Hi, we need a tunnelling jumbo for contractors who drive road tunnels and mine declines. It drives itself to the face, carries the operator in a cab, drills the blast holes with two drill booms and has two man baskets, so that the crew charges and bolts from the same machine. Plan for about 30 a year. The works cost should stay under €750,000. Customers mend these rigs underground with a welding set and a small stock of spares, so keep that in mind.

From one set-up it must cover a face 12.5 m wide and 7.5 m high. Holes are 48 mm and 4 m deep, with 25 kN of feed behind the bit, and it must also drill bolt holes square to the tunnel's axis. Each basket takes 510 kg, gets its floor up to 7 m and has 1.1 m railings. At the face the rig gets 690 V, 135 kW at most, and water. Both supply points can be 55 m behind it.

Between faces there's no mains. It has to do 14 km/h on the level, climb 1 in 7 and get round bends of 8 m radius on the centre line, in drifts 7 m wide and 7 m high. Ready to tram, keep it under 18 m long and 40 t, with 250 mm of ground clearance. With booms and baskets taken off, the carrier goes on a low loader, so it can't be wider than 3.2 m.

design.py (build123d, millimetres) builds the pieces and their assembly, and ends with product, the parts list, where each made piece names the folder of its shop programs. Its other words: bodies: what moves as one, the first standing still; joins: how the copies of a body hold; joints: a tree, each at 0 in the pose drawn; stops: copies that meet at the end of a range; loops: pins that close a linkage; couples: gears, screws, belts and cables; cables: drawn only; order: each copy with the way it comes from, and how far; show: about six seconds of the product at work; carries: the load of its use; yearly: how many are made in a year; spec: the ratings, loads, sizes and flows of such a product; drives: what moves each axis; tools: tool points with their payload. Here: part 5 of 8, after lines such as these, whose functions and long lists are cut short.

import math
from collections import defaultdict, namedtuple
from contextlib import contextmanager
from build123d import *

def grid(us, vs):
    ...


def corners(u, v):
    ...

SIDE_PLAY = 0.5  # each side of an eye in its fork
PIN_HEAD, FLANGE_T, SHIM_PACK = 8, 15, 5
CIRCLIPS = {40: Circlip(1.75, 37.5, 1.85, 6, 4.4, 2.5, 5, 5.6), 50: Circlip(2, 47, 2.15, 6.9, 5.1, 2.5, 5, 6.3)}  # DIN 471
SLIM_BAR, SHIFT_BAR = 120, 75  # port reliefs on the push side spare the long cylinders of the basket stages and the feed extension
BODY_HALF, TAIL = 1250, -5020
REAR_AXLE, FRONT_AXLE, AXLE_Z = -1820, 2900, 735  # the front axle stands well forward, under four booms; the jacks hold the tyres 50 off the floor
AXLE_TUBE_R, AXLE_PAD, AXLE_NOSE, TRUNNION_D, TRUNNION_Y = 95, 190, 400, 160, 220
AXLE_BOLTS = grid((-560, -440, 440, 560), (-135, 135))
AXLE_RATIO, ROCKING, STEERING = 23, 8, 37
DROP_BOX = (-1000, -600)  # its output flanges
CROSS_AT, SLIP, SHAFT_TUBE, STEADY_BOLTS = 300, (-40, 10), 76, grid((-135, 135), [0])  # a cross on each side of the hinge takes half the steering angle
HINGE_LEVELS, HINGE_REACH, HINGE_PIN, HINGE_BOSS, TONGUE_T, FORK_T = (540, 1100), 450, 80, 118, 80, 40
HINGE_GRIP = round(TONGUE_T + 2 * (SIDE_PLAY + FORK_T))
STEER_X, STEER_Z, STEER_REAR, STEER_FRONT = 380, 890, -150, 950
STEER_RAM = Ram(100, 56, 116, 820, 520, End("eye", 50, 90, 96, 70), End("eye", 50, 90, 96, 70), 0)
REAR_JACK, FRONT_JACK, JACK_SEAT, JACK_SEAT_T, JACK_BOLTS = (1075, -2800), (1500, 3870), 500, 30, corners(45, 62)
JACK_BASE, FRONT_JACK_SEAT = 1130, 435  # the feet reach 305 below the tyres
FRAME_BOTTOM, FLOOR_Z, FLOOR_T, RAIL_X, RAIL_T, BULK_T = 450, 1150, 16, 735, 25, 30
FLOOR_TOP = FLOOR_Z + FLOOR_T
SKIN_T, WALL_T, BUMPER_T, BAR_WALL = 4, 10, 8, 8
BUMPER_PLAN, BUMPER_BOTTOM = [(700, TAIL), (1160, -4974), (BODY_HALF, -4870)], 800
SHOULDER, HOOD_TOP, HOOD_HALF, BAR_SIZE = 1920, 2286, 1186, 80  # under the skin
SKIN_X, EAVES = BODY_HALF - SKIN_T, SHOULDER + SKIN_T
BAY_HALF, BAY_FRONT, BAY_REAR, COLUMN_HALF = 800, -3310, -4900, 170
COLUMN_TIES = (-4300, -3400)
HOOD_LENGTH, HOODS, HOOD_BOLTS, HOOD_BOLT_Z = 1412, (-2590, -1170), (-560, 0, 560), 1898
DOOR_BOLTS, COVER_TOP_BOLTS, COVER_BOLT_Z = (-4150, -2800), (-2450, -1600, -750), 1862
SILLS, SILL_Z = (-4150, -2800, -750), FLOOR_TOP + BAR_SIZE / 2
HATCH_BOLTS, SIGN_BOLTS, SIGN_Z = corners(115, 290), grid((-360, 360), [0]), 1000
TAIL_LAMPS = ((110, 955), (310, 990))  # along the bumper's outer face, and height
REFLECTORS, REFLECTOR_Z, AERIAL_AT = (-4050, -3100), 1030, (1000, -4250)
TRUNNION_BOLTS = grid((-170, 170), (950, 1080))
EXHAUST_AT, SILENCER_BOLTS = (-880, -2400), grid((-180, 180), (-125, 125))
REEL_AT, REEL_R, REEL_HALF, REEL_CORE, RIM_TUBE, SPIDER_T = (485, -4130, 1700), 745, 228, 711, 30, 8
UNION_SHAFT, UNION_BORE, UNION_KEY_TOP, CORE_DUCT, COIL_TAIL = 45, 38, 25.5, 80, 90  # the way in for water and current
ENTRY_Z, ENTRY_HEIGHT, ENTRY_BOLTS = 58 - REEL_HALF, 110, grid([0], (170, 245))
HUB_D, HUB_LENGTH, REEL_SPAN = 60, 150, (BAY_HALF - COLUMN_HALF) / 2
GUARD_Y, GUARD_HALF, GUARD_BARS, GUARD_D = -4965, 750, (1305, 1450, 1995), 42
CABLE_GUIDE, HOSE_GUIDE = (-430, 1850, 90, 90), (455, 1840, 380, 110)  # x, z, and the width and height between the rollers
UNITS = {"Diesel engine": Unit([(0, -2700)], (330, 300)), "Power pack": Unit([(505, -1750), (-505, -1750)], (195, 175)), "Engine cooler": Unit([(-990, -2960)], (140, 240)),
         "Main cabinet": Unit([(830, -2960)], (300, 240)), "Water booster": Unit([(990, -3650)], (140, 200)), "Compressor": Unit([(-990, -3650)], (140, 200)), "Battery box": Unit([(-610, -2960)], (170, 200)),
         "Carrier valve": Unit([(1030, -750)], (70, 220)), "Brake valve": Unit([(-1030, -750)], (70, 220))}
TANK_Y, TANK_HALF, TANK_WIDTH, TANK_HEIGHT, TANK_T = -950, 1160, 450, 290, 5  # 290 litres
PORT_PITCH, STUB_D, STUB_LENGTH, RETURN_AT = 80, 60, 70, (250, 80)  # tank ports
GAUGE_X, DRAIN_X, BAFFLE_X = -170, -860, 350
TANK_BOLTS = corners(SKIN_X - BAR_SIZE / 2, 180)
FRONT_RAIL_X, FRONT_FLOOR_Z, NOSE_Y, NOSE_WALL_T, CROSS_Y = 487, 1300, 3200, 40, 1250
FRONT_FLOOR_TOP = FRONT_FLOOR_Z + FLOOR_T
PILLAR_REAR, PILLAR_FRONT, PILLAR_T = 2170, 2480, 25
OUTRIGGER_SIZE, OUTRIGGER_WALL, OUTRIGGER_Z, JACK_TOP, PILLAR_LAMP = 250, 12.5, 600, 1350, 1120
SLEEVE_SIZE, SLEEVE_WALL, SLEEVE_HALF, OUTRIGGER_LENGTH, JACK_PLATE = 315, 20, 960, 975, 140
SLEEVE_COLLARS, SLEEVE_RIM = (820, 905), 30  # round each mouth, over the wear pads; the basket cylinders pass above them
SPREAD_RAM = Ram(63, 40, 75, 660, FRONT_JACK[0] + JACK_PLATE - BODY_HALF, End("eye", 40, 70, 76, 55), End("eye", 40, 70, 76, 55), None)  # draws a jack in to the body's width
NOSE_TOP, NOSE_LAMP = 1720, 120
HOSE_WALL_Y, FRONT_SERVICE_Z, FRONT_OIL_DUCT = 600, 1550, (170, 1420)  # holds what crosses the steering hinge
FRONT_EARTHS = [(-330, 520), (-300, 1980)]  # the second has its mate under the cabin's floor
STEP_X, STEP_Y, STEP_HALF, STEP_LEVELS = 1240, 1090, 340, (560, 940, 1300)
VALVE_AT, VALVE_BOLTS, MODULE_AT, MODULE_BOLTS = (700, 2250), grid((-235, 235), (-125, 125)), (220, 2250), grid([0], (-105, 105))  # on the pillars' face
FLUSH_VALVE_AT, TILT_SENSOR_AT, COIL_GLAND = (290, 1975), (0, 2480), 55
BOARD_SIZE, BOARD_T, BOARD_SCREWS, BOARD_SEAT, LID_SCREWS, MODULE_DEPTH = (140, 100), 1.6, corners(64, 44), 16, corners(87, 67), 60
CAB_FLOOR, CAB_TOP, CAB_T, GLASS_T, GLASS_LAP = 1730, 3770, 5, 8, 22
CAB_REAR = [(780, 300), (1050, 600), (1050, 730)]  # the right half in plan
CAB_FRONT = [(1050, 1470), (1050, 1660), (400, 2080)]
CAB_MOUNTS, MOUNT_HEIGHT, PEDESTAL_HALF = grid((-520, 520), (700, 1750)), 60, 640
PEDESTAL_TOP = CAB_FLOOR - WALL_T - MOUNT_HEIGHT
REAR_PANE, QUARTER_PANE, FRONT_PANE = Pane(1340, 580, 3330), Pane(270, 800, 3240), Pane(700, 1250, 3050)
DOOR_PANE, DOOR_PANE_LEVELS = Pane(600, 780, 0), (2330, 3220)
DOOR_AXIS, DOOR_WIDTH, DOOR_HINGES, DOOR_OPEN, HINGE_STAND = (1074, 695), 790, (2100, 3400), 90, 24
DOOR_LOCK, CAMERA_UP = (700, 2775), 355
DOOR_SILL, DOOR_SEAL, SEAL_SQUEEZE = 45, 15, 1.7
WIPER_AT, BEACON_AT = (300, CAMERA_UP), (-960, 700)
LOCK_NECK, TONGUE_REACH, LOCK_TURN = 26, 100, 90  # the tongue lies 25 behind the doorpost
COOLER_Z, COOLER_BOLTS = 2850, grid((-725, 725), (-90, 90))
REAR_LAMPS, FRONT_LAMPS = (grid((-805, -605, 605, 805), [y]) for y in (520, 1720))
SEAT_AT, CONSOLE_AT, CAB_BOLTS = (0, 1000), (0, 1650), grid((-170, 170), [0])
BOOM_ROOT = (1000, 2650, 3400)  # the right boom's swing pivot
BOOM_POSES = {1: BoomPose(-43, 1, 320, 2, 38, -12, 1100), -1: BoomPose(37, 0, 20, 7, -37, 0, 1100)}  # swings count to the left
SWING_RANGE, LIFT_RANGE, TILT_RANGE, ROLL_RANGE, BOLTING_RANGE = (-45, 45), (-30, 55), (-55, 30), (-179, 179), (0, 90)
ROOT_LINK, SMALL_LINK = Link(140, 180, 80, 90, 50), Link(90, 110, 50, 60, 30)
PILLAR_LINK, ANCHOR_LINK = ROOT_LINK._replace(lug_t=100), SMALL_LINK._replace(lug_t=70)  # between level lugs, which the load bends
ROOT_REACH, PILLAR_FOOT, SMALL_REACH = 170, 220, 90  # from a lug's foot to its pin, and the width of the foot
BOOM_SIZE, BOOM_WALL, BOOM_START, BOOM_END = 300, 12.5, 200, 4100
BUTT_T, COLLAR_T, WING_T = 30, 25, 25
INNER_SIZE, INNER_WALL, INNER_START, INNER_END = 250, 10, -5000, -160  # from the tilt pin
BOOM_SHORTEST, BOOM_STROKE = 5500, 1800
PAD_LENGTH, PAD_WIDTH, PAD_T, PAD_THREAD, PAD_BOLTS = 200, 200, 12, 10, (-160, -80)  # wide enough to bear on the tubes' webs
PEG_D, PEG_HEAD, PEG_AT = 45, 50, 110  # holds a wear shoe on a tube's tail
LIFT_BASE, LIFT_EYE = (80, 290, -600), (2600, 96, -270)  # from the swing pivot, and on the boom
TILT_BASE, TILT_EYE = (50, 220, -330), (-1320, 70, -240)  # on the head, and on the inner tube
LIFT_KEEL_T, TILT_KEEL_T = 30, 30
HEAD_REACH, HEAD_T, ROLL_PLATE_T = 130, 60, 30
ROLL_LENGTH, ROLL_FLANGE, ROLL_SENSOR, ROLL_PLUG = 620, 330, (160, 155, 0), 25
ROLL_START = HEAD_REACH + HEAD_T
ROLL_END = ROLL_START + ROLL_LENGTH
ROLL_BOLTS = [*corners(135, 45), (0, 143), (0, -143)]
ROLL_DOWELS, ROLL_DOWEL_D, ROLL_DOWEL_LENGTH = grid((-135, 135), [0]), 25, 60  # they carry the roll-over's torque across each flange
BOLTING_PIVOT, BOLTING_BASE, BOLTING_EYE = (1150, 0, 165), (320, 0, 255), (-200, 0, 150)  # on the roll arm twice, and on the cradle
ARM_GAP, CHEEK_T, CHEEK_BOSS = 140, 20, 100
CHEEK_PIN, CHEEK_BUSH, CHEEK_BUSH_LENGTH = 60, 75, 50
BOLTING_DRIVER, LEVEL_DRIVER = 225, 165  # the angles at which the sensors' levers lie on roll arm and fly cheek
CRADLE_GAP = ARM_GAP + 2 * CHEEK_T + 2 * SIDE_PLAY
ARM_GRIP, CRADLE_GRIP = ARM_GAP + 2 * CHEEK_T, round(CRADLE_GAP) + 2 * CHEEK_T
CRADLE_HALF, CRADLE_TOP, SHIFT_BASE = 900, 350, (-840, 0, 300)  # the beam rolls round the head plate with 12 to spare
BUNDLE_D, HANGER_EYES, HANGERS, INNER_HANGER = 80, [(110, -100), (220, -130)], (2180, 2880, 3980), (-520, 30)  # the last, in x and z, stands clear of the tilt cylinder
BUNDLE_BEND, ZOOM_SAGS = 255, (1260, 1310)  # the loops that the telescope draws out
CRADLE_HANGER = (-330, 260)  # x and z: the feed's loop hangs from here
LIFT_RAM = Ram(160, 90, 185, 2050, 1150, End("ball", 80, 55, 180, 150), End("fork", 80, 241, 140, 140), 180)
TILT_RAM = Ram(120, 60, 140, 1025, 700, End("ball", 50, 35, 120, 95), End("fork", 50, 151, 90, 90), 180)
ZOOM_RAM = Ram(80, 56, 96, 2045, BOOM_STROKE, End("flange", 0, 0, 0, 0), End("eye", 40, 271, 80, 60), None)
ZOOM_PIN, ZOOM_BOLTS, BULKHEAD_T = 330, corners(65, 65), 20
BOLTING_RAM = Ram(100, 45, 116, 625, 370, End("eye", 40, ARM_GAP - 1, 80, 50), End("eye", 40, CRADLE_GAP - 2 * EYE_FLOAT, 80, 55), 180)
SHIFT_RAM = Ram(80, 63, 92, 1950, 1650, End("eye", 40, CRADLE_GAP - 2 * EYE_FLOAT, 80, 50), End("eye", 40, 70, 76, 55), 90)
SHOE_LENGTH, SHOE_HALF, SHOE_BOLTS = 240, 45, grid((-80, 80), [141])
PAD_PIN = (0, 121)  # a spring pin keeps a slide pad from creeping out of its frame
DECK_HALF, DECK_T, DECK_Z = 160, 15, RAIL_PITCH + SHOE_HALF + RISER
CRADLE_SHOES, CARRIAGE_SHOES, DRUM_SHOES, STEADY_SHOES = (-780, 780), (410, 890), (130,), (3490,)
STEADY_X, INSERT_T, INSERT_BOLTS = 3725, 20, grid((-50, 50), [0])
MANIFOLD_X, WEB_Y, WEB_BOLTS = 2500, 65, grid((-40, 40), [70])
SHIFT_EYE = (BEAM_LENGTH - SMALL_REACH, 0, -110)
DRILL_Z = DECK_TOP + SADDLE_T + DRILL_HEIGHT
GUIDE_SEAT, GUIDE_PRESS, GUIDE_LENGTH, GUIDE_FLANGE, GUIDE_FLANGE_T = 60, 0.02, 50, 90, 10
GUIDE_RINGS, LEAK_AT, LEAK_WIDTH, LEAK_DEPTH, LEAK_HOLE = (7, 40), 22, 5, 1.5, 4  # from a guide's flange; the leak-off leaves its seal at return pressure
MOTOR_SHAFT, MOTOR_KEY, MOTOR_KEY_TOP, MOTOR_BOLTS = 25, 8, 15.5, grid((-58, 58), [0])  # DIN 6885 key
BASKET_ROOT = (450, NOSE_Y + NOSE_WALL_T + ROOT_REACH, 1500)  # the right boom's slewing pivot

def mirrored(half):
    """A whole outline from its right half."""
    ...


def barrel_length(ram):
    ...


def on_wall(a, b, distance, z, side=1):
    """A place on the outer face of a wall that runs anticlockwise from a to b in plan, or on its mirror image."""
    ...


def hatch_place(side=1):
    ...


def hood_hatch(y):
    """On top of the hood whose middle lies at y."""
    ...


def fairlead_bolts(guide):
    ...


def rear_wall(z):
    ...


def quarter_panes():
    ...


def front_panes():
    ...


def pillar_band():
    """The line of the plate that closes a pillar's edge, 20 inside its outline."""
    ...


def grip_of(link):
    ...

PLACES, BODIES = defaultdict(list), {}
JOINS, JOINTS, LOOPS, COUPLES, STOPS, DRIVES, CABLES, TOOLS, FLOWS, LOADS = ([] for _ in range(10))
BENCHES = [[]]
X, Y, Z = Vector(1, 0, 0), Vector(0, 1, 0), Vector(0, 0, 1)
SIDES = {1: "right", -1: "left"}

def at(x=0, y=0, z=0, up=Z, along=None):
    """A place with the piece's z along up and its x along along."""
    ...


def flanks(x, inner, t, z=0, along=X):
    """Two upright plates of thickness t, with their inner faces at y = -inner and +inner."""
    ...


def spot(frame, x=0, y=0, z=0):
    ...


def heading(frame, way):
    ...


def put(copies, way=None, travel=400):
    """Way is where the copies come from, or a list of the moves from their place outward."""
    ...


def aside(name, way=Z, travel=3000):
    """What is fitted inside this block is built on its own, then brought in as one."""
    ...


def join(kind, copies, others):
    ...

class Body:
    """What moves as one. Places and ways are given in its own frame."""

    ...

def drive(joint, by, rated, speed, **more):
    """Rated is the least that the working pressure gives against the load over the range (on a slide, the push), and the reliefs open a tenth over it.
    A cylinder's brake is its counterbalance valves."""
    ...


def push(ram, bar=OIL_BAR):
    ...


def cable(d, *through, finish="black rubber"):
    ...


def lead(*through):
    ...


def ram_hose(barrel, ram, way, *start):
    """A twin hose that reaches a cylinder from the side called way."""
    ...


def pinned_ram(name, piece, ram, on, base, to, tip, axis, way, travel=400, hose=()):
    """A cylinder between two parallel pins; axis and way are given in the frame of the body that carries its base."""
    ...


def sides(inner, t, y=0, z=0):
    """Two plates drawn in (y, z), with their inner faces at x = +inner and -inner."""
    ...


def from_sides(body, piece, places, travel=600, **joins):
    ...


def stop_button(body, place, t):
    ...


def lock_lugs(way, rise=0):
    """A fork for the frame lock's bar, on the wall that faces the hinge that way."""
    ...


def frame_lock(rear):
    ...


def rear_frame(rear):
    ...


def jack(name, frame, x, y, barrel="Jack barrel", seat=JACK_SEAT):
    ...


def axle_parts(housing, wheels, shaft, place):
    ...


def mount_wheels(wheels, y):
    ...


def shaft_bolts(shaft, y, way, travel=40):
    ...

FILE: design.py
def reel(side, rear):
    kind, union = ("Hose", "Water swivel") if side > 0 else ("Cable", "Slip ring")
    drum = Body(f"{kind.lower()} reel", at(side * REEL_AT[0], *REEL_AT[1:], X * side))
    bay = rear.moved(drum.frame)
    with aside(drum.name, Z, 1600):
        core = drum.fit("Reel core")
        drum.fit(f"{kind} entry", way=[-Y * 40, -Z * 300])
        for way in (Z, -Z):
            spider = drum.screw("Reel spider", [at(z=way.Z * REEL_HALF, up=way)], weld=core)
            drum.screw("Reel rim", [at(z=way.Z * (REEL_HALF + SPIDER_T / 2), up=way)], weld=spider)
            drum.screw("Reel hub" if way.Z > 0 else "Union hub", [at(z=way.Z * (REEL_SPAN - 3.5 - HUB_LENGTH / 2), up=way)], weld=spider)
        drum.screw("Bolt M12x25", [at(x, y, -REEL_HALF - SPIDER_T, -Z) for x, y in ENTRY_BOLTS])
        BENCHES[-1].append({"put": [drum.copy(f"{kind} coil")], "in_place": "wound"})
        for way in (Z, -Z):
            bay.fit("Reel bearing", at(z=way.Z * REEL_SPAN, up=-way), way, 60)
    outer, inner = (at(z=way.Z * (REEL_SPAN + WALL_T), up=way) for way in (Z, -Z))
    motor = [bay.copy("Rotation motor", outer), drum.copy("Rotation motor shaft", outer)]
    put(motor, X * side, 700)
    put([bay.copy(union, inner), drum.copy(f"{union} rotor", inner)], X * -side, 70)
    bay.screw("Bolt M12x45", [face * Pos(u, v, 15) for face in (outer, inner) for u, v in MOTOR_BOLTS], 46)
    port = ENTRY_HEIGHT - REEL_HALF
    cable(UNION_BORE - 2, *drum.run((0, 0, 50 - REEL_SPAN, Z), (0, 0, port, Z), (0, 110, port + 110, Y), (0, 220, port, -Z)))  # the slip ring's own cores, or the swivel's pipe
    drive(drum.hinge(drum.name, rear, Z), motor, 360, 60, brake=False)


def tail_and_covers(rear):
    for kind, guide in (("Cable", CABLE_GUIDE), ("Hose", HOSE_GUIDE)):
        place = at(guide[0], GUARD_Y - GUARD_D / 2 - WALL_T, guide[1], -Y)
        rear.screw(f"{kind} fairlead", [place])
        rear.screw("Bolt M10x25", [place * Pos(u, v, 15) for u, v in fairlead_bolts(guide)])
    rear.fit("Column walkway")
    rear.screw("Sign plate", [at(0, TAIL, SIGN_Z, -Y)])
    rear.screw("Tail lamp", [on_wall(*BUMPER_PLAN[:2], *lamp, side) for lamp in TAIL_LAMPS for side in SIDES])
    rear.screw("Side reflector", [at(s * BODY_HALF, y, REFLECTOR_Z, X * s) for s in SIDES for y in REFLECTORS])
    rear.screw("Aerial", [at(*AERIAL_AT, HOOD_TOP + SKIN_T)])
    rear.fit("Nut M16", at(*AERIAL_AT, HOOD_TOP, -Z), [-Z * 500, X * 600])
    rear.screw("Tail hatch", [hatch_place(-1)])
    with aside("stop hatch", heading(hatch_place(), Z), 200):
        rear.fit("Stop hatch", hatch_place())
        stop_button(rear, hatch_place() * Pos(-55, 170, SKIN_T), SKIN_T)
    with aside("rear hood", Z, 600):
        rear.fit("Hatch frame", hood_hatch(HOODS[0]) * at(z=-SKIN_T - BUMPER_T), -Z, weld=rear.fit("Rear hood", at(0, HOODS[0])))
        rear.fit("Silencer", at(*EXHAUST_AT, HOOD_TOP + SKIN_T))
        rear.through_bolts(8, 20, 6 + SKIN_T, [at(EXHAUST_AT[0] + u, EXHAUST_AT[1] + v, HOOD_TOP + SKIN_T + 6) for u, v in SILENCER_BOLTS])
    with aside("front hood", Z, 600):
        rear.fit("Hatch frame", hood_hatch(HOODS[1]) * at(z=-SKIN_T - BUMPER_T), -Z, weld=rear.fit("Front hood", at(0, HOODS[1])))
    rear.screw("Hood hatch", [hood_hatch(y) for y in HOODS])
    rear.screw("Bolt M8x16", [hood_hatch(y) * Pos(u, v, SKIN_T) for y in HOODS for u, v in HATCH_BOLTS], 40)
    from_sides(rear, "Side door", sides(SKIN_X, SKIN_T))
    from_sides(rear, "Wheel cover", sides(SKIN_X, SKIN_T))
    flank = [(y + v, HOOD_BOLT_Z) for y in HOODS for v in HOOD_BOLTS] + grid(DOOR_BOLTS + COVER_TOP_BOLTS, [COVER_BOLT_Z]) + grid(SILLS, [SILL_Z])
    rear.screw("Bolt M8x16", [*[at(s * BODY_HALF, y, z, X * s) for s in SIDES for y, z in flank], *[hatch_place(s) * Pos(u, v, SKIN_T) for s in SIDES for u, v in HATCH_BOLTS],
                              *[at(x, TAIL - SKIN_T, SIGN_Z, -Y) for x, _ in SIGN_BOLTS], *[at(0, y, HOOD_TOP + SKIN_T) for y in COLUMN_TIES]], 40)


def rear_carrier():
    rear, axle, wheels, shaft = (Body(name, Location()) for name in ("rear frame", "rear axle", "rear wheels", "rear shaft"))
    rails = rear_frame(rear)
    with aside("rear axle", -Z, 900):
        parts = axle_parts(axle, wheels, shaft, at(0, REAR_AXLE, AXLE_Z))
        put(parts)
        for way in (Y, -Y):
            with aside(f"{'front' if way.Y > 0 else 'rear'} trunnion", way, 300):
                plate = rear.fit("Trunnion hanger", at(0, REAR_AXLE + way.Y * TRUNNION_Y, 0, way, X * -way.Y))
                rear.screw(f"Bush {TRUNNION_D}x{TRUNNION_D + 20}x{FORK_T}", [at(0, REAR_AXLE + way.Y * (TRUNNION_Y + FORK_T / 2), AXLE_Z, way)], press=plate)
    rear.screw("Bolt M20x60", [at(x, REAR_AXLE + way.Y * (TRUNNION_Y + FORK_T + BULK_T), z, way) for way in (Y, -Y) for x, z in TRUNNION_BOLTS], 80)
    engine = [rear.copy("Transmission"), shaft.copy("Transmission shaft", at(z=AXLE_Z)), rear.copy("Diesel engine", at(*UNITS["Diesel engine"].places[0], FLOOR_TOP))]
    put(engine, Z, 1900)
    for name, unit in UNITS.items():
        for x, y in unit.places:
            way = Z * 1300 if y > BAY_FRONT else X * math.copysign(600, x)  # the wings are loaded through the side doors
            if name != "Diesel engine":
                rear.fit(name, at(x, y, FLOOR_TOP), [way])
            for u, v in corners(*unit.feet):
                rear.fit("Bolt M16x40", at(x + u, y + v, FLOOR_TOP + 20), [way] if y > BAY_FRONT else [Z * 60, Y * (-330 - v), way])
    shaft.fit("Rear cardan shaft", at(0, REAR_AXLE + AXLE_NOSE, AXLE_Z), -Z)
    shaft_bolts(shaft, REAR_AXLE + AXLE_NOSE, Y)
    shaft_bolts(shaft, DROP_BOX[0], -Y)
    with aside("oil tank", Z, 500):
        tank = rear.moved(Pos(0, TANK_Y, SHOULDER + TANK_T))
        shell = tank.fit("Oil tank shell")
        tank.fit("Port pad", [at(x, 0, TANK_HEIGHT - TANK_T - RAIL_T) for x in (0, GAUGE_X)], -Z, weld=shell)
        tank.fit("Tank baffle", sides(BAFFLE_X, TANK_T), -Z, weld=shell)
        floor = tank.fit("Oil tank floor", at(z=-TANK_T), -Z, weld=shell)
        from_sides(tank, "Oil tank end", sides(TANK_HALF, TANK_T), weld=shell + floor)
        tank.screw("Tank stub", [at(x, 0, -TANK_T, -Z) for x, _ in UNITS["Power pack"].places], weld=floor)
        tank.screw("Tank stub", [at(RETURN_AT[0], -TANK_WIDTH / 2, RETURN_AT[1], -Y)], weld=shell)
        tank.screw("Port pad", [at(DRAIN_X, 0, -TANK_T, -Z)], weld=floor)
        tank.screw("Filling coupling", [at(z=TANK_HEIGHT), at(DRAIN_X, 0, -TANK_T - RAIL_T, -Z)])
        tank.screw("Level gauge", [at(GAUGE_X, 0, TANK_HEIGHT)], 300)
        tank.screw("Tank breather", [at(PORT_PITCH, 0, TANK_HEIGHT)])
    tank.screw("Bolt M8x16", [at(u, v) for u, v in TANK_BOLTS])
    for side, hand in SIDES.items():
        reel(side, rear)
        jack(f"rear {hand} jack", rear, side * REAR_JACK[0], REAR_JACK[1])
    mount_wheels(wheels, REAR_AXLE)
    tail_and_covers(rear)
    frame_lock(rear)
    centre = (0, REAR_AXLE, AXLE_Z)
    rocking = axle.hinge("rear axle rocking", rear, Y, (-ROCKING, ROCKING), centre=centre, holds_by="load")  # follows uneven ground
    STOPS.extend({"joint": rocking, "at": -side * ROCKING, "between": [parts[0], rail]} for side, rail in zip(SIDES, rails))
    drive(shaft.hinge("tramming", rear, Y, centre=(0, DROP_BOX[0], AXLE_Z)), engine[:2], 3500, 8500)
    COUPLES.append({"follows": wheels.hinge("rear wheels", axle, -X, centre=centre), "drive": "tramming", "ratio": 1 / AXLE_RATIO, "between": parts[1:], "unit": True})
    return rear, shaft


DOOR_HINGE = "weld-on door hinge 100 with a stop and a hold-open pawl at 90 degrees"
LATCH = "cabin door latch with detents at each quarter turn and handles both sides, M16 neck"


def work_lamps(body, places):
    for place in places:
        put([body.copy("Work lamp", place), body.copy("Work lamp lens", place)], Z, 20)


def spread_pins(side):
    """The base and the tip of the cylinder that runs an outrigger out."""
    return [(side * x, FRONT_JACK[1] + SLEEVE_SIZE / 2 + SMALL_REACH, OUTRIGGER_Z) for x in (FRONT_JACK[0] - SPREAD_RAM.closed - SPREAD_RAM.stroke, FRONT_JACK[0])]


def spread_lugs(pin):
    return [Pos(pin) * at(z=way.Z * (SPREAD_RAM.tip.width / 2 + SIDE_PLAY), up=way, along=Y) for way in (Z, -Z)]


def outrigger(side, front):
    """A leg that slides in the outrigger beam on the booms' wear pads, with its jack."""
    leg, station = Body(f"{SIDES[side]} outrigger", Location()), Pos(side * FRONT_JACK[0], FRONT_JACK[1])
    outward, tail = at(0, FRONT_JACK[1], OUTRIGGER_Z, Z, X * side), FRONT_JACK[0] - OUTRIGGER_SIZE / 2 - OUTRIGGER_LENGTH
    base, tip = spread_pins(side)
    with aside(leg.name, X * side, 800):
        tube = leg.fit("Outrigger leg", outward * at(tail))
        housing = leg.fit("Jack housing", station, X * side, weld=tube)
        leg.fit("Jack seat", station * at(z=FRONT_JACK_SEAT), -Z, weld=housing)
        leg.fit("Jack cap", station * at(z=JACK_TOP), weld=housing)
        leg.fit("Outrigger lug", spread_lugs(tip), Y, weld=housing)
        wear_shoes(leg.moved(outward), tube, OUTRIGGER_SIZE, tail)
    wear_pads(front.moved(outward), SLEEVE_SIZE, SLEEVE_WALL, SLEEVE_HALF)
    parts = [front.copy("Spread cylinder barrel", at(*base, Y, X * side)), leg.copy("Spread cylinder rod", at(*tip, Y, X * side))]
    put(parts, Y)
    for body, centre in ((front, base), (leg, tip)):
        body.pin(SPREAD_RAM.tip.pin, round(SPREAD_RAM.tip.width + 2 * (SIDE_PLAY + CHEEK_T)), centre, Z)
    drive(leg.slide(leg.name, front, (-SPREAD_RAM.stroke, 0), axis=X * side, centre=(side * SLEEVE_HALF, FRONT_JACK[1], OUTRIGGER_Z)), parts, push(SPREAD_RAM), 100)
    jack(f"front {SIDES[side]} jack", leg, side * FRONT_JACK[0], FRONT_JACK[1], "Front jack barrel", FRONT_JACK_SEAT)
    bank, out, under = (PILLAR_FRONT + 170, VALVE_AT[1] - 100, -Z), X * side, OUTRIGGER_Z - SLEEVE_SIZE / 2 - 14
    cable(25, *front.run((side * (VALVE_AT[0] + 230), *bank), (side * 1100, 3150, 1700, Y + out * 0.4)),
          *leg.run((side * (FRONT_JACK[0] - 80), FRONT_JACK[1] - 200, 1720, Y + out * 0.4), *[(side * FRONT_JACK[0], FRONT_JACK[1], z, -Z) for z in (JACK_TOP + WALL_T, JACK_BASE)]))
    cable(20, *front.run((side * (VALVE_AT[0] + 80), *bank), (side * 740, 3080, 1320, -Z), (side * 740, 3130, 760, -Z), (side * 700, 3400, 560, Y - Z * 0.4),
                         (side * 640, FRONT_JACK[1] - 160, under, Y), (side * 640, FRONT_JACK[1] + 150, under, Y), (side * 640, base[1], OUTRIGGER_Z - SPREAD_RAM.tube / 2, Z)))


def front_frame(front):
    bulkhead = front.fit("Front bulkhead", at(0, HINGE_REACH + BULK_T, 0, -Y))
    rails = front.fit("Front rail", sides(FRONT_RAIL_X, RAIL_T), Y, weld=bulkhead)
    front.fit("Hinge fork plate", [at(z=z + rise, along=-Y) for z in HINGE_LEVELS for rise in (TONGUE_T / 2 + SIDE_PLAY, -TONGUE_T / 2 - SIDE_PLAY - FORK_T)], -Y, weld=bulkhead)
    front.fit("Small lug", lock_lugs(-Y), -Y, weld=bulkhead)
    with aside("steering anchor", Z, 1000):
        cross = front.fit("Front cross plate", at(0, CROSS_Y + BULK_T, 0, -Y), weld=rails)
        front.fit("Steering lug", [p for s in SIDES for p in level_lugs(SMALL_LINK, s * STEER_X, STEER_FRONT, STEER_Z, -Y)], -Y, weld=cross)
    for z, way in zip(HINGE_LEVELS, (-Z, Z)):
        front.fit("Front rib", at(0, HINGE_REACH + BULK_T, z - RAIL_T / 2), way, weld=rails + bulkhead)
    front.fit("Axle seat", at(0, FRONT_AXLE, AXLE_Z + AXLE_PAD), -Z, 600, weld=rails)
    floor = front.fit("Front floor", at(z=FRONT_FLOOR_Z), weld=rails + bulkhead)
    nose = front.fit("Nose wall", at(0, NOSE_Y + NOSE_WALL_T, 0, -Y), Y, weld=rails + floor)
    gussets = front.fit("Outrigger gusset", sides(FRONT_RAIL_X + (RAIL_T - FORK_T) / 2, FORK_T), Y, weld=nose)
    beam = front.fit("Outrigger beam", at(0, FRONT_JACK[1], OUTRIGGER_Z), Y, weld=gussets)
    for side in SIDES:
        front.fit("Outrigger collar", [at(side * x, FRONT_JACK[1], OUTRIGGER_Z, X * side) for x in SLEEVE_COLLARS], X * side, weld=beam)
        front.fit("Small lug", spread_lugs(spread_pins(side)[0]), Y, weld=beam)
    middle = at(0, (PILLAR_REAR + PILLAR_FRONT) / 2)
    back = front.fit("Pillar back", at(0, PILLAR_REAR + PILLAR_T, 0, -Y), weld=floor)
    bands = front.fit("Pillar band", [middle, middle * Rot(0, 0, 180)], Y, weld=back) + front.fit("Pillar saddle", middle, Y, weld=back)
    bands += front.fit("Pillar web", sides(BOOM_ROOT[0] - CHEEK_T / 2, CHEEK_T), Y, weld=back)
    face = front.fit("Pillar face", at(0, PILLAR_FRONT, 0, -Y), [Y * 60, Z * 2500], weld=floor + bands)
    front.fit("Nose gusset", sides(FRONT_RAIL_X, RAIL_T), Z, 800, weld=floor + nose + face)
    for side in SIDES:
        root_lugs(front.moved(at(side * BOOM_ROOT[0], *BOOM_ROOT[1:], Z, Y)), face)
        basket_lugs(front.moved(at(side * BASKET_ROOT[0], *BASKET_ROOT[1:], Z, Y)), nose)
    for side, rail in zip(SIDES, rails):
        stringers = front.fit("Step stringer", [Pos(0, STEP_Y) * p for p in flanks(0, STEP_HALF, WALL_T, along=X * side)], X * side, weld=[rail])
        front.fit("Step tread", [at(side * (STEP_X - 10), STEP_Y, z - 10, Z, X * side) for z in STEP_LEVELS], X * side, weld=stringers)
        front.fit("Step grip", at(side * (STEP_X - 130), STEP_Y - STEP_HALF - WALL_T - 13, FRONT_FLOOR_Z - 80), -Y, weld=[stringers[side < 0]])
    front.fit("Hose wall", at(0, HOSE_WALL_Y + WALL_T, 0, -Y), weld=floor)
    front.fit("Cabin pedestal", weld=floor)
    front.screw("Large grommet", [at(x, HOSE_WALL_Y, z, -Y) for x, z in ((0, FRONT_SERVICE_Z), *mirrored([FRONT_OIL_DUCT]))], 300)
    front.screw("Middle grommet", [at(*CONSOLE_AT, PEDESTAL_TOP)])
    front.screw("Earth stud", [at(*p, FRONT_FLOOR_TOP) for p in FRONT_EARTHS], 500)


def cabin_door(side, cab, shell):
    name, turn = f"{SIDES[side]} door", DOOR_OPEN * (side < 0)
    post = cab.moved(Pos(side * DOOR_AXIS[0], DOOR_AXIS[1], 0))
    door = Body(name, post.frame * Rot(0, 0, turn))
    hinges = [at(z=z, up=Z * side, along=X * side) for z in DOOR_HINGES]
    straps = []
    for place in hinges:
        leaf = post.copy("Door hinge leaf", place)
        straps.append(door.copy("Door hinge strap", place))
        put([leaf, straps[-1]], X * side)
        join("weld", [leaf], shell)
    panel = door.fit("Cabin door", sides(-HINGE_STAND, CAB_T)[side < 0], Y, 900, weld=straps)
    door.hinge(name, cab, Z * -side, (0, DOOR_OPEN), turn, (0, 0, DOOR_HINGES[0]), holds_by="hand", after={f"{name} latch": LOCK_TURN * (side > 0)})
    STOPS.extend([{"joint": name, "at": -turn, "between": panel + shell}, {"joint": name, "at": DOOR_OPEN - turn, "between": [straps[-1], leaf]}])
    return door


def through_door(y):
    """The way out from a place on the cabin's floor."""
    return [Z * 120, Y * (1300 - y), X * -2000]


def cabin(cab):
    floor = cab.fit("Cabin floor", at(z=CAB_FLOOR - WALL_T))
    rear, front = cab.fit("Cabin rear shell", weld=floor), cab.fit("Cabin front shell", weld=floor)
    frame = cab.screw("Rear window frame", [rear_wall(REAR_PANE.z)], weld=rear)
    roof = cab.fit("Cabin roof", at(z=CAB_TOP), weld=rear + front)
    top = CAB_TOP + WALL_T
    cab.fit("Lamp guard", [at(s * 705, REAR_LAMPS[0][1], top) for s in SIDES], weld=roof)
    wall = CAB_REAR[-1][0] - CAB_T
    for z, plate in ((CAB_FLOOR, floor), (CAB_TOP - DOOR_SILL, roof)):
        from_sides(cab, "Door sill", sides(wall, CAB_T, z=z), weld=plate)
    doors = [cabin_door(side, cab, rear) for side in SIDES]
    from_sides(cab, "Handrail", [at(s * CAB_FRONT[0][0], 1590, 1850, Z, X * s) for s in SIDES], weld=front)
    for piece, (x, y), way in (("Seat", SEAT_AT, through_door(SEAT_AT[1] + 170)), ("Console", CONSOLE_AT, [Z * 705, Y * 900])):
        cab.fit(piece, at(x, y, CAB_FLOOR), way)
        cab.fit("Bolt M10x25", [at(x + u, y + v, CAB_FLOOR + 15) for u, v in CAB_BOLTS], through_door(y))
    right, left = sides(wall, CAB_T + SEAL_SQUEEZE)
    cab.fit("Door seal", right, -X, 2400, glue=rear + front)
    cab.fit("Door seal", left, -X, 1000, glue=rear + front)
    cab.screw("Earth stud", [at(*FRONT_EARTHS[1], CAB_FLOOR - WALL_T, -Z)])
    cooler = rear_wall(COOLER_Z)
    put([cab.copy("Cabin cooler", cooler), cab.copy("Cabin cooler grilles", cooler * at(z=170))], -Y)
    cab.through_bolts(8, 20, 4 + CAB_T, [cooler * Pos(u, v, 4) for u, v in COOLER_BOLTS])
    cab.screw("Rear glass", [rear_wall(REAR_PANE.z) * at(z=WALL_T)], glue=frame)
    cab.fit("Quarter glass", quarter_panes(), -Y, glue=rear)
    cab.fit("Front glass", front_panes(), Y, glue=front)
    for side, door in zip(SIDES, doors):
        x = side * (CAB_T - HINGE_STAND)
        door.screw("Door glass", [at(x, 25 + DOOR_WIDTH / 2, z, X * side) for z in DOOR_PANE_LEVELS], glue=[c for c in BODIES[door.name] if c.startswith("Cabin door")])
        lock = at(x, *DOOR_LOCK, X * side)
        latch = Body(f"{door.name} latch", door.frame * lock * Rot(0, 0, LOCK_TURN * (side < 0)))
        put([door.copy("Door lock", lock), latch.copy("Door handle")], heading(latch.frame, Z), 60)
        door.screw("Nut M16", [at(-side * HINGE_STAND, *DOOR_LOCK, X * -side)], 40)
        latch.fit("Lock tongue", way=-Z, travel=20)
        latch.hinge(latch.name, door, Z, holds_by="hand")  # the detents inside the bought latch keep its setting
    cab.screw("Rear camera", [rear_wall(REAR_PANE.z + CAMERA_UP) * at(z=WALL_T)])
    cab.screw("Rear wiper", [rear_wall(REAR_PANE.z) * at(*WIPER_AT, WALL_T)])
    cab.screw("Beacon", [at(*BEACON_AT, top)])
    work_lamps(cab, [at(x, y, top, Z, -X) for x, y in REAR_LAMPS] + [at(x, y, top) for x, y in FRONT_LAMPS])


def module_place(side, front):
    return front.moved(at(side * MODULE_AT[0], PILLAR_FRONT, MODULE_AT[1], Y, X * side))


def boom_module(side, front):
    valves = at(side * VALVE_AT[0], PILLAR_FRONT, VALVE_AT[1], Y)
    front.screw("Valve bank", [valves], 400)
    front.screw("Bolt M16x40", [valves * Pos(u, v, 20) for u, v in VALVE_BOLTS], 250)
    flushing = at(side * FLUSH_VALVE_AT[0], PILLAR_FRONT, FLUSH_VALVE_AT[1], Y, -X)
    front.screw("Flushing valve", [flushing])
    front.screw("Bolt M8x16", [flushing * Pos(u, v, 4) for u, v in MODULE_BOLTS])
    box = module_place(side, front)
    box.fit("Module box")
    box.screw("Bolt M8x16", [at(u, v, 4) for u, v in MODULE_BOLTS])
    box.fit("Boom module board", at(z=BOARD_SEAT))
    box.screw("Screw M3x8", [at(u, v, BOARD_SEAT + BOARD_T) for u, v in BOARD_SCREWS])
    box.fit("Module lid", at(z=MODULE_DEPTH))
    box.screw("Screw M4x12", [at(u, v, MODULE_DEPTH + 4) for u, v in LID_SCREWS])


def front_carrier(rear, rear_shaft):
    front, wheels, shaft = (Body(name, Location()) for name in ("front frame", "front wheels", "front shaft"))
    cross, sleeve = (Body(name, Pos(0, -CROSS_AT, AXLE_Z)) for name in ("shaft cross", "slip sleeve"))
    stub, front_cross = (Body(name, Pos(0, CROSS_AT, AXLE_Z)) for name in ("slip stub", "front shaft cross"))
    put([rear_shaft.copy("Centre shaft yoke", at(0, -CROSS_AT, AXLE_Z, along=-X)), cross.copy("Centre shaft cross"), sleeve.copy("Slip sleeve yoke", Rot(0, 90, 0)),
         stub.copy("Slip stub yoke", at(along=-X) * Rot(0, 90, 0)), front_cross.copy("Centre shaft cross"), shaft.copy("Front shaft yoke", at(0, CROSS_AT, AXLE_Z)),
         front.copy("Shaft support bearing", at(0, HINGE_REACH, AXLE_Z))], Y, 900)
    shaft_bolts(rear_shaft, DROP_BOX[1], Y, 350)  # through the bulkhead's shaft way
    with aside("front frame", Y, 2500):
        front_frame(front)
        for side, hand in SIDES.items():
            base = (side * STEER_X, STEER_FRONT, STEER_Z)
            ram = pinned_ram(f"{hand} steering", "Steering cylinder", STEER_RAM, front, base, rear, (side * STEER_X, STEER_REAR, STEER_Z), Z * side, -Y, 700)
            front.pin(50, grip_of(SMALL_LINK), base, -Z)
    for x, _ in STEADY_BOLTS:
        front.fit("Bolt M16x40", at(x, HINGE_REACH - 20, AXLE_Z, -Y), [-Y * 60, X * math.copysign(BODY_HALF, x)])
    for z, way in zip(HINGE_LEVELS, (-Z, Z)):
        front.pivot(HINGE_PIN, HINGE_GRIP, (0, 0, z), way, -Y)
    front.moved(at(z=HINGE_LEVELS[1])).sensor(HINGE_GRIP, Z, Y, rear, TONGUE_T, -Y)
    for side in SIDES:
        rear.pin(50, grip_of(SMALL_LINK), (side * STEER_X, STEER_REAR, STEER_Z), Z)
    parts = axle_parts(front, wheels, shaft, at(0, FRONT_AXLE, AXLE_Z, Z, -X))
    put(parts, -Z, 700)
    front.screw("Bolt M20x60", [at(x, FRONT_AXLE + y, AXLE_Z + AXLE_PAD - 30, -Z) for x, y in AXLE_BOLTS])
    shaft_bolts(shaft, FRONT_AXLE - AXLE_NOSE, -Y)
    front.screw("Tilt sensor", [at(TILT_SENSOR_AT[0], PILLAR_FRONT, TILT_SENSOR_AT[1], Y)])
    for side in SIDES:
        outrigger(side, front)
        boom_module(side, front)
        work_lamps(front, [at(side * PILLAR_LAMP, (PILLAR_REAR + PILLAR_FRONT) / 2, pillar_band()[4][1]), at(side * NOSE_LAMP, NOSE_Y + NOSE_WALL_T / 2, NOSE_TOP)])
    front.screw("Cabin isolator", [at(x, y, PEDESTAL_TOP) for x, y in CAB_MOUNTS])
    for x, y in CAB_MOUNTS:
        front.fit("Nut M16", at(x, y, PEDESTAL_TOP - WALL_T, -Z), [-Z * 30, Y * (HINGE_REACH / 2 - y)])
    with aside("cabin", Z, 2300):
        cabin(front)
    for x, y in CAB_MOUNTS:
        front.fit("Bolt M16x40", at(x, y, CAB_FLOOR), through_door(y))
    drive(front.hinge("steering", rear, Z, (-STEERING, STEERING), centre=(0, 0, HINGE_LEVELS[0])), ram, 87000, 12)  # both cylinders at full lock; one is named
    shaft.hinge("front shaft", front, Y, centre=(0, FRONT_AXLE - AXLE_NOSE, AXLE_Z))
    cross.hinge(cross.name, rear_shaft, X)
    sleeve.hinge(sleeve.name, cross, Z)
    stub.slide(stub.name, sleeve, SLIP, axis=Y, centre=(0, -CROSS_AT, 0))
    front_cross.hinge(front_cross.name, stub, Z)
    LOOPS.extend({"between": [front_cross.name, shaft.name], "at": (side * 60, CROSS_AT, AXLE_Z), "axis": (1, 0, 0)} for side in SIDES)  # the cross's two trunnions
    COUPLES.append({"follows": wheels.hinge("front wheels", front, -X, centre=(0, FRONT_AXLE, AXLE_Z)), "drive": "front shaft", "ratio": 1 / AXLE_RATIO, "between": parts[1:], "unit": True})
    return front, wheels


ROLL_ACTUATOR = "helical hydraulic rotary actuator 360 deg, bore 225, 22 kNm at 210 bar, bearings for 45 kNm, with dowelled flanges and built-in absolute angle sensor"
SHEAVE_BEARING = "sealed needle roller bearing NA 4910 2RS, 50 x 72 x 23"


def level_lugs(link, x, y, z, along=X):
    """The two lugs above and below a cross link."""
    gap = link.size / 2 + SIDE_PLAY
    return [at(x, y, z + gap, Z, along), at(x, y, z - gap, -Z, along)]


def bushed_link(body, link, way, travel=400):
    piece, name = "Main link" if link.pin == ROOT_LINK.pin else "Small link", f"Bush {link.pin}x{link.bush}x{link.size}"
    with aside(body.name, way, travel):
        copy = body.fit(piece)
        body.screw(name, [at(), at(link.offset, up=Y)], link.size + 20, press=copy)
        body.screw("Grease nipple", [at(y=link.size / 2, up=Y)], 20)

def tripod_rams(name, kind, ram, link, plate, base, boom, eye, supply, overhead=0, rise=-1):
    """Two cylinders in a V, each from a cross link on the plate to a spherical eye on the boom; on the side called overhead, the upright pin goes in from above.
    They come from below, or with a rise of 1 from above."""
    pairs, upright, ahead = [], heading(plate.frame, Z), heading(plate.frame, X)
    pin = Body.pin if link.pin in CIRCLIPS else Body.pivot
    for side, hand in SIDES.items():
        centre = (base[0], -side * base[1], base[2])
        a, b = spot(plate.frame, *centre), spot(boom.frame, eye[0], -side * eye[1], eye[2])
        swivel = Body(f"{name} {hand} link", Plane(a, x_dir=b - a - upright * (b - a).dot(upright), z_dir=upright).location)
        tip = spot(swivel.frame, link.offset)
        rod = Body(f"{name} {hand} rod", Plane(tip, x_dir=tip - b, z_dir=heading(swivel.frame, Y).cross(tip - b)).location)
        barrel = Body(f"{name} {hand} barrel", rod.frame * Pos(-(tip - b).length, 0, 0))
        bushed_link(swivel, link, ahead * math.copysign(1, ahead.dot(b - a)), link.size + 30)
        pin(plate, link.pin, grip_of(link), centre, Z if side == overhead else -Z)
        pairs.append([barrel.copy(f"{kind} cylinder barrel"), rod.copy(f"{kind} cylinder rod"), boom.copy(f"{kind} cylinder ball", at(eye[0], -side * eye[1], eye[2], along=X * -side))])
        put(pairs[-1], upright * rise, 300)
        pin(rod, link.pin, ram.tip.width, (0, 0, 0), Y * -side * math.copysign(1, heading(rod.frame, Y).dot(heading(plate.frame, Y))))
        under = Z * -math.copysign(1, heading(barrel.frame, Z).dot(upright))
        ram_hose(barrel, ram, under, *supply)
        swivel.hinge(f"{swivel.name} swivel", plate, Z)
        rod.hinge(f"{rod.name} fork", swivel, Y)
        barrel.slide(f"{name} {hand} stroke", rod, (ram.closed, ram.closed + ram.stroke), (tip - b).length, -X)
        LOOPS.append({"between": [barrel.name, boom.name], "type": "ball", "at": tuple(b), "axis": tuple(heading(boom.frame, Y))})
    return [pair[:2] for pair in pairs]


def cheek_bushes(body, cheeks):
    hub = body.screw("Cheek boss", [at(up=Y)], ARM_GRIP + 20, weld=cheeks)
    body.screw(f"Bush {CHEEK_PIN}x{CHEEK_BUSH}x{CHEEK_BUSH_LENGTH}", [at(*(way * (ARM_GRIP - CHEEK_BUSH_LENGTH) / 2), way) for way in (-Y, Y)], press=hub)


def wear_shoes(body, tube, size, tail):
    for way in (Y, Z, -Y, -Z):
        place = [at(*(way * size / 2 + X * (tail + PEG_AT)), way)]
        body.screw("Wear shoe", place, 40, press=body.screw("Shoe peg", place, 40, press=tube))


def wear_pads(body, size, wall, mouth, drawn_out=None):
    """A section that would be in their way is drawn out while they go in."""
    for way in (Y, Z, -Y, -Z):
        face = at(*(way * size / 2 + X * mouth), way)
        body.fit("Wear pad", face * Pos(0, 0, -wall - PAD_T / 2), X, PAD_LENGTH + 5)
        if drawn_out:
            BENCHES[-1][-1]["aside"] = dict.fromkeys(BODIES[drawn_out.name], tuple(heading(body.frame, X * (PAD_LENGTH + 50))))
        body.screw("Long pad bolt" if wall > BOOM_WALL else "Pad bolt", [face * Pos(x, 0, 0) for x in PAD_BOLTS], 40)


def root_lugs(pillar, plate):
    """What a drill boom and its two lift cylinders hang on."""
    pillar.fit("Pillar lug", level_lugs(PILLAR_LINK, 0, 0, 0), X, weld=plate)
    bar = pillar.fit("Lift crossbar", at(-ROOT_REACH, 0, LIFT_BASE[2], X), X, weld=plate)
    pillar.fit("Pillar lug", [place for s in SIDES for place in level_lugs(PILLAR_LINK, LIFT_BASE[0], s * LIFT_BASE[1], LIFT_BASE[2])], X, weld=bar)


def boom_lugs(boom, tube):
    butt = boom.fit("Boom butt", at(BOOM_START - BUTT_T, up=X), -X, weld=tube)
    boom.fit("Root lug", flanks(0, ROOT_LINK.size / 2 + SIDE_PLAY, ROOT_LINK.lug_t, along=-X), -X, weld=butt)
    boom.fit("Boom keel", at(LIFT_EYE[0], LIFT_KEEL_T / 2, LIFT_EYE[2], -Y), -Z, weld=tube)
    boom.fit("Boom wing", flanks(LIFT_EYE[0], BOOM_SIZE / 2, WING_T, LIFT_EYE[2]), -Z, weld=tube)


def hanger(side, x, size):
    return at(x + side * 6, -side * size / 2, 0, X * -side, Y * -side)


def hanger_eye(body, side, x, size, lane, way=X):
    return body.point(x, -side * (size / 2 + HANGER_EYES[lane][0]), HANGER_EYES[lane][1], way)


def inner_eye(inner, side, lane, way):
    return hanger_eye(inner.moved(at(z=INNER_HANGER[1])), side, INNER_HANGER[0], INNER_SIZE, lane, way)


def cradle_eye(cradle, side, lane, way):
    return hanger_eye(cradle.moved(at(z=CRADLE_HANGER[1])), side, CRADLE_HANGER[0], CRADLE_GRIP, lane, way)


def boom_hoses(side, carrier, pillar, link, boom, inner, head, cradle, beam):
    """Two wrapped bundles hang in loops that take up swing and lift, the telescope, the roll and the feed extension: one serves the wrist, the other the feed and drill."""
    out, down, up = -side, HANGERS[2] + BUNDLE_BEND, INNER_HANGER[0] - BUNDLE_BEND
    half = (BOOM_SHORTEST + BOOM_POSES[side].reach + up - down) / 2
    for lane, (skew, sag) in enumerate(((-90, 1100), (110, 1150))):
        y = out * (BOOM_SIZE / 2 + HANGER_EYES[lane][0])
        run = [carrier.point(side * (VALVE_AT[0] + 260), PILLAR_FRONT + 130, VALVE_AT[1] + 50 - 100 * lane, X * side),
               carrier.point(side * 1260, 2740 - 100 * lane, 2040 - 130 * lane, Y * 0.3 - Z),
               *link.run((500, out * (170 + 130 * lane), -1610 - 160 * lane, X + Y * out * 0.5), (720, out * (370 + 130 * lane), -1280 - 160 * lane, Z)),
               boom.point(620 + 60 * lane, y + out * 150, -620 - 120 * lane, X + Z * 0.6), boom.point(1500, y + out * 50, -420 - 180 * lane, X + Z * 0.4), hanger_eye(boom, side, HANGERS[0], BOOM_SIZE, lane)]
        run += [hanger_eye(boom, side, HANGERS[1], BOOM_SIZE, lane), boom.point(3200, y, -620, -Z)] if lane else [boom.point(2600, y + out * 20, -620, -Z)]
        run += [boom.point(3300 + 2 * skew, y, -sag, X), boom.point(3660 + skew / 3, y, -620, Z), hanger_eye(boom, side, HANGERS[2], BOOM_SIZE, lane),
                *[boom.point(down, y, z, -Z) for z in (-400, half - ZOOM_SAGS[lane])], boom.point(down + half, y, -ZOOM_SAGS[lane], X),
                *[inner.point(up, y, z, Z) for z in (half - ZOOM_SAGS[lane], -370)], inner_eye(inner, side, lane, X)]
        if lane == 0:
            run += [inner.point(-230, y, -520, -Z), head.point(60, out * 330, -850, X), head.point(ROLL_START + 90, out * 230, -520, Z - Y * out * 0.4), head.point(ROLL_START + 190, 0, -ROLL_SENSOR[1], Z + X * 0.5)]
        else:
            run += [inner.point(-200, y - out * 10, -450, X * 0.4 - Z), head.point(100, out * 520, -660, X + Y * out * 0.4), head.point(700, out * 640, -560, X + Z * 0.6),
                    cradle.point(-60, out * 450, -170, Z), cradle_eye(cradle, side, 1, -X), cradle.point(-620, out * 380, -170, -Z), cradle.point(-910, out * 420, -600, -X),
                    beam.point(MANIFOLD_X, out * 370, -550, Z), beam.point(MANIFOLD_X, out * 225, 15, Z)]
        cable(BUNDLE_D, *run)
    cable(20, *boom.run((620, out * 410, -620, Z - X * 0.5), (130, out * 260, 80, Z), (40, out * 60, 190, Y * side), (BOOM_START - BUTT_T, 0, 95, X), (ZOOM_PIN, 0, 40, X - Z)))  # telescope cylinder
    cable(20, cradle_eye(cradle, side, 1, -X), *cradle.run((-700, out * 120, 145, Y * side), (-730, out * 20, SHIFT_BASE[2] - 42, Z + Y * side)))  # shift cylinder
    grip = grip_of(ROOT_LINK)
    lead(pillar.sensor_tip(grip_of(PILLAR_LINK), Z, -X), *pillar.run((-110, out * 240, 160, -Z), (-140, out * 435, -380, -Z), (-140, out * 435, -820, -Z)), carrier.point(side * (VALVE_AT[0] + 260), PILLAR_FRONT + 50, VALVE_AT[1] + 60, X * -side))
    lead(boom.sensor_tip(grip, Y * side, X), *boom.run((130, side * 160, 130, Z), (230, 0, 210, X * 0.5 + Y * out), (520, out * 200, 130, X - Z * 0.4)), hanger_eye(boom, side, HANGERS[0], BOOM_SIZE, 0))
    lead(inner.sensor_tip(grip, Y * out, -X), inner.point(-200, out * 235, -50, -X), inner_eye(inner, side, 0, -X))
    lead(head.sensor_tip(grip, Z, X), *head.run((150, out * 150, 190, X), (ROLL_START + 90, out * 260, 0, -Z), (ROLL_START + 90, out * 230, -520, -Z)))
    lead(*head.run((ROLL_START + ROLL_SENSOR[0], ROLL_SENSOR[1] + ROLL_PLUG, 0, Y), (ROLL_START + 120, 200, -110, -Z - Y * 0.6), (ROLL_START + 150, 0, -200, -Y)))
    lead(cradle.sensor_tip(CRADLE_GRIP, Y * out, Z), cradle.point(-120, out * 200, 150, -X), cradle_eye(cradle, side, 0, -X))


def drill_boom(side, carrier):
    pose, name = BOOM_POSES[side], SIDES[side]
    pillar = carrier.moved(at(side * BOOM_ROOT[0], *BOOM_ROOT[1:], Z, Y))
    link = Body(f"{name} root link", pillar.frame * Rot(0, 0, pose.swing))
    boom = Body(f"{name} boom", link.frame * Pos(ROOT_LINK.offset, 0, 0) * Rot(0, -pose.lift, 0))
    inner = Body(f"{name} inner boom", boom.frame * Pos(BOOM_SHORTEST + pose.reach, 0, 0))
    wrist = Body(f"{name} wrist link", inner.frame * Rot(0, -pose.tilt, 0))
    head = Body(f"{name} head", wrist.frame * Pos(ROOT_LINK.offset, 0, 0) * Rot(0, 0, pose.feed_swing))
    arm = Body(f"{name} roll arm", head.frame * Rot(pose.roll, 0, 0))
    cradle = Body(f"{name} cradle", arm.frame * Pos(BOLTING_PIVOT))
    overhang = SHIFT_EYE[0] - SHIFT_BASE[0] - SHIFT_RAM.closed - pose.feed_out
    beam = Body(f"{name} feed beam", cradle.frame * Pos(-overhang, 0, CRADLE_TOP + DECK_T + SHOE_HALF))

    bushed_link(link, ROOT_LINK, Y)
    pillar.pivot(ROOT_LINK.pin, grip_of(PILLAR_LINK), (0, 0, 0), Z)
    pillar.sensor(grip_of(PILLAR_LINK), Z, -X, link, ROOT_LINK.size, X)
    with aside(boom.name, heading(boom.frame, X), 600):
        tube = boom.fit("Boom tube")
        boom.fit("Boom collar", [at(BOOM_END - x, up=X) for x in (250, 40)], X, weld=tube)
        boom_lugs(boom, tube)
        boom.fit("Hose hanger", [hanger(side, x, BOOM_SIZE) for x in HANGERS], Y * -side, weld=tube)
        with aside(inner.name, heading(boom.frame, X), 4000):
            tube = inner.fit("Inner tube")
            inner.fit("Inner bulkhead", at(INNER_START - BULKHEAD_T, up=X), -X, weld=tube)
            butt = inner.fit("Inner butt", at(INNER_END, up=X), X, weld=tube)
            inner.fit("Wrist lug", flanks(0, ROOT_LINK.size / 2 + SIDE_PLAY, ROOT_LINK.lug_t), X, weld=butt)
            inner.fit("Inner keel", at(TILT_EYE[0], TILT_KEEL_T / 2, TILT_EYE[2], -Y), -Z, weld=tube)
            inner.fit("Inner wing", flanks(TILT_EYE[0], INNER_SIZE / 2, WING_T, TILT_EYE[2]), -Z, weld=tube)
            inner.fit("Hose hanger", at(z=INNER_HANGER[1]) * hanger(side, INNER_HANGER[0], INNER_SIZE), Y * -side, weld=tube)
            flange = INNER_START - BULKHEAD_T
            zoom = [inner.copy("Telescope cylinder barrel", at(flange + barrel_length(ZOOM_RAM) - 40, along=-X)), boom.copy("Telescope cylinder rod", at(ZOOM_PIN, along=-X))]
            put(zoom, heading(boom.frame, -X), 2000)
            inner.screw("Bolt M16x40", [at(flange - 20, y, z, -X) for y, z in ZOOM_BOLTS])
            wear_shoes(inner, tube, INNER_SIZE, INNER_START)
        boom.pin(ZOOM_RAM.tip.pin, BOOM_SIZE, (ZOOM_PIN, 0, 0), shims=SHIM_PACK)
        wear_pads(boom, BOOM_SIZE, BOOM_WALL, BOOM_END, inner)
    boom.pivot(ROOT_LINK.pin, grip_of(ROOT_LINK), (0, 0, 0), Y * side, -X)
    boom.sensor(grip_of(ROOT_LINK), Y * side, X, link, ROOT_LINK.size, -X)
    lift_rams = tripod_rams(f"{name} lift", "Lift", LIFT_RAM, PILLAR_LINK, pillar, LIFT_BASE, boom, LIFT_EYE, [boom.point(1900, -side * 280, -220, X - Z), boom.point(2330, -side * 200, -480, Y * side)], -side)
    boom.pivot(LIFT_RAM.base.pin, BOOM_SIZE + 2 * WING_T, (LIFT_EYE[0], 0, LIFT_EYE[2]), Y * -side)

    bushed_link(wrist.moved(at(ROOT_LINK.offset, along=-X)), ROOT_LINK, heading(inner.frame, X))
    inner.pivot(ROOT_LINK.pin, grip_of(ROOT_LINK), (0, 0, 0), Y * -side)
    inner.sensor(grip_of(ROOT_LINK), Y * -side, -X, wrist, ROOT_LINK.size, X)
    with aside(head.name, heading(head.frame, X), 400):
        plate = head.fit("Head plate", at(HEAD_REACH, up=X))
        head.fit("Wrist lug", level_lugs(ROOT_LINK, 0, 0, 0, -X), -X, weld=plate)
        head.fit("Tilt lug", [place for s in SIDES for place in level_lugs(ANCHOR_LINK, TILT_BASE[0], s * TILT_BASE[1], TILT_BASE[2], -X)], -X, weld=plate)
        roll = [head.copy("Roll actuator housing", at(ROLL_START)), arm.copy("Roll actuator shaft", at(ROLL_START))]
        put(roll, heading(head.frame, X))
        head.screw("Roll dowel", [at(ROLL_START, y, z, -X) for y, z in ROLL_DOWELS], press=roll[:1])
        head.screw("Bolt M20x90", [at(HEAD_REACH, y, z, -X) for y, z in ROLL_BOLTS])
        with aside(arm.name, heading(arm.frame, X), 700):
            plate = arm.fit("Roll plate", at(ROLL_END, up=X))
            cheeks = arm.fit("Roll arm", flanks(0, ARM_GAP / 2, CHEEK_T), Z, weld=plate)
            cheek_bushes(arm.moved(Pos(BOLTING_PIVOT)), cheeks)
        arm.screw("Roll dowel", [at(ROLL_END, y, z, X) for y, z in ROLL_DOWELS], press=roll[1:])
        for y, z in ROLL_BOLTS:
            arm.screw("Bolt M20x60", [at(ROLL_END + ROLL_PLATE_T, y, z, X)])
    head.pivot(ROOT_LINK.pin, grip_of(ROOT_LINK), (0, 0, 0), Z, -X)
    head.sensor(grip_of(ROOT_LINK), Z, X, wrist, ROOT_LINK.size, -X)
    tilt_rams = tripod_rams(f"{name} tilt", "Tilt", TILT_RAM, ANCHOR_LINK, head, TILT_BASE, inner, TILT_EYE, [inner.point(-800, -side * 260, -450, Y * side - X)])
    inner.pin(TILT_RAM.base.pin, INNER_SIZE + 2 * WING_T, (TILT_EYE[0], 0, TILT_EYE[2]), shims=SHIM_PACK)

    tap = cradle_eye(cradle, side, 1, -X)
    loop = arm.run((540, -side * 550, 300, -X - Y * side * 0.6), (280, -side * 500, 230, Y * side), (470, -side * 100, 128, Y * side))  # slack for the bolting joint's quarter turn
    bolting = pinned_ram(f"{name} bolting", "Bolting cylinder", BOLTING_RAM, arm, BOLTING_BASE, cradle, BOLTING_EYE, Y, Z, hose=(-Z, tap, *loop))
    arm.pin(40, ARM_GRIP, BOLTING_BASE)
    with aside(cradle.name, heading(cradle.frame, Z), 600):
        plate = cradle.fit("Cradle deck", at(z=CRADLE_TOP))
        cheeks = cradle.fit("Cradle cheek", flanks(0, CRADLE_GAP / 2, CHEEK_T), -Z, weld=plate)
        cradle.fit("Hose hanger", at(z=CRADLE_HANGER[1]) * hanger(side, CRADLE_HANGER[0], CRADLE_GRIP), Y * -side, weld=[cheeks[side < 0]])
        shoes(cradle, CRADLE_SHOES, CRADLE_TOP + DECK_T + SHOE_HALF, Z)
        shift = pinned_ram(f"{name} shift", "Shift cylinder", SHIFT_RAM, cradle, SHIFT_BASE, beam, SHIFT_EYE, Y, -Z)
        cradle.pin(40, CRADLE_GRIP, SHIFT_BASE)
    cradle.pivot(CHEEK_PIN, CRADLE_GRIP, (0, 0, 0), Y * -side)
    cradle.sensor(CRADLE_GRIP, Y * -side, Z, arm, ARM_GRIP, X.rotate(Axis.Y, -BOLTING_DRIVER))
    cradle.pin(40, CRADLE_GRIP, BOLTING_EYE)
    feed(side, beam)

    # Swing and lift share one pair of cylinders, tilt and feed swing another; each drive names one of its pair
    # Each range is whole; together, the controller rounds the coverage's upper corners, so that from 45 degrees of lift to 55 the swing narrows to 30
    drive(link.hinge(f"{name} boom swing", carrier, Z, SWING_RANGE, pose.swing, after={f"{name} boom lift": 0}), lift_rams[0], 52000, 8, **{"with": f"{name} boom lift"})
    drive(boom.hinge(f"{name} boom lift", link, -Y, LIFT_RANGE, pose.lift, after={f"{name} boom swing": 0}), lift_rams[1], 270000, 8, **{"with": f"{name} boom swing"})
    drive(inner.slide(f"{name} boom extension", boom, (0, BOOM_STROKE), pose.reach), zoom, push(ZOOM_RAM), 150)
    drive(wrist.hinge(f"{name} feed tilt", inner, -Y, TILT_RANGE, pose.tilt), tilt_rams[0], 84000, 8, **{"with": f"{name} feed swing"})
    drive(head.hinge(f"{name} feed swing", wrist, Z, SWING_RANGE, pose.feed_swing), tilt_rams[1], 22600, 8, **{"with": f"{name} feed tilt"})
    drive(arm.hinge(f"{name} roll-over", head, X, ROLL_RANGE, pose.roll, after={f"{name} feed swing": -pose.feed_swing, f"{name} feed tilt": -pose.tilt}), roll, 22000, 20)  # 635 kN on the sleeve, 270 mm a turn, 82 %
    drive(cradle.hinge(f"{name} bolting joint", arm, Y, BOLTING_RANGE), bolting, 22100, 8)
    drive(beam.slide(f"{name} feed extension", cradle, (0, SHIFT_RAM.stroke), pose.feed_out, centre=(overhang, 0, 0)), shift, push(SHIFT_RAM, SHIFT_BAR), 150)
    boom_hoses(side, carrier, pillar, link, boom, inner, head, cradle, beam)


def shoes(body, stations, z, up, risers=False):
    """Pad frames on both rails at height z, bolted to a deck that lies opposite up."""
    for along in (X, -X):
        places = [at(x, 0, z, up, along) for x in stations]
        if risers:
            body.fit("Deck riser", places, up)
        for frame, place in zip(body.fit("Pad frame", places, up), places):
            pad = body.fit("Slide pad", place, X if place is places[-1] else -X, SHOE_LENGTH + 10)
            body.fit("Pad pin", place * Pos(*PAD_PIN), up, 2 * SHOE_HALF, press=[frame, *pad])
        body.screw("Bolt M12x150" if risers else "Bolt M12x110", [place * Pos(u, v, SHOE_HALF) for place in places for u, v in SHOE_BOLTS])


def centraliser(body, x, way):
    place = at(x, 0, DRILL_Z, way)
    body.fit("Centraliser insert", place, way, 30)
    body.screw("Flange bolt", [place * Pos(u, v, INSERT_T) for u, v in INSERT_BOLTS], 40)


def ringed(drill, piece, place, way, rings):
    """A round piece that goes in from way with its O-rings on; each is given with its x and the side from which it is slipped on."""
    with aside(f"{drill.name} {piece.lower()}", heading(drill.frame, way), 400):
        copy = drill.fit(piece, place)
        for ring, x, side in rings:
            drill.fit(ring, at(x, up=X), side, GUIDE_LENGTH)
    return copy


def sealed_guide(drill, barrel, end, x, way):
    join("press", ringed(drill, f"{end} piston guide", at(x, up=-way), way, [("Guide O-ring", x - way.X * u, -way) for u in GUIDE_RINGS]), barrel)
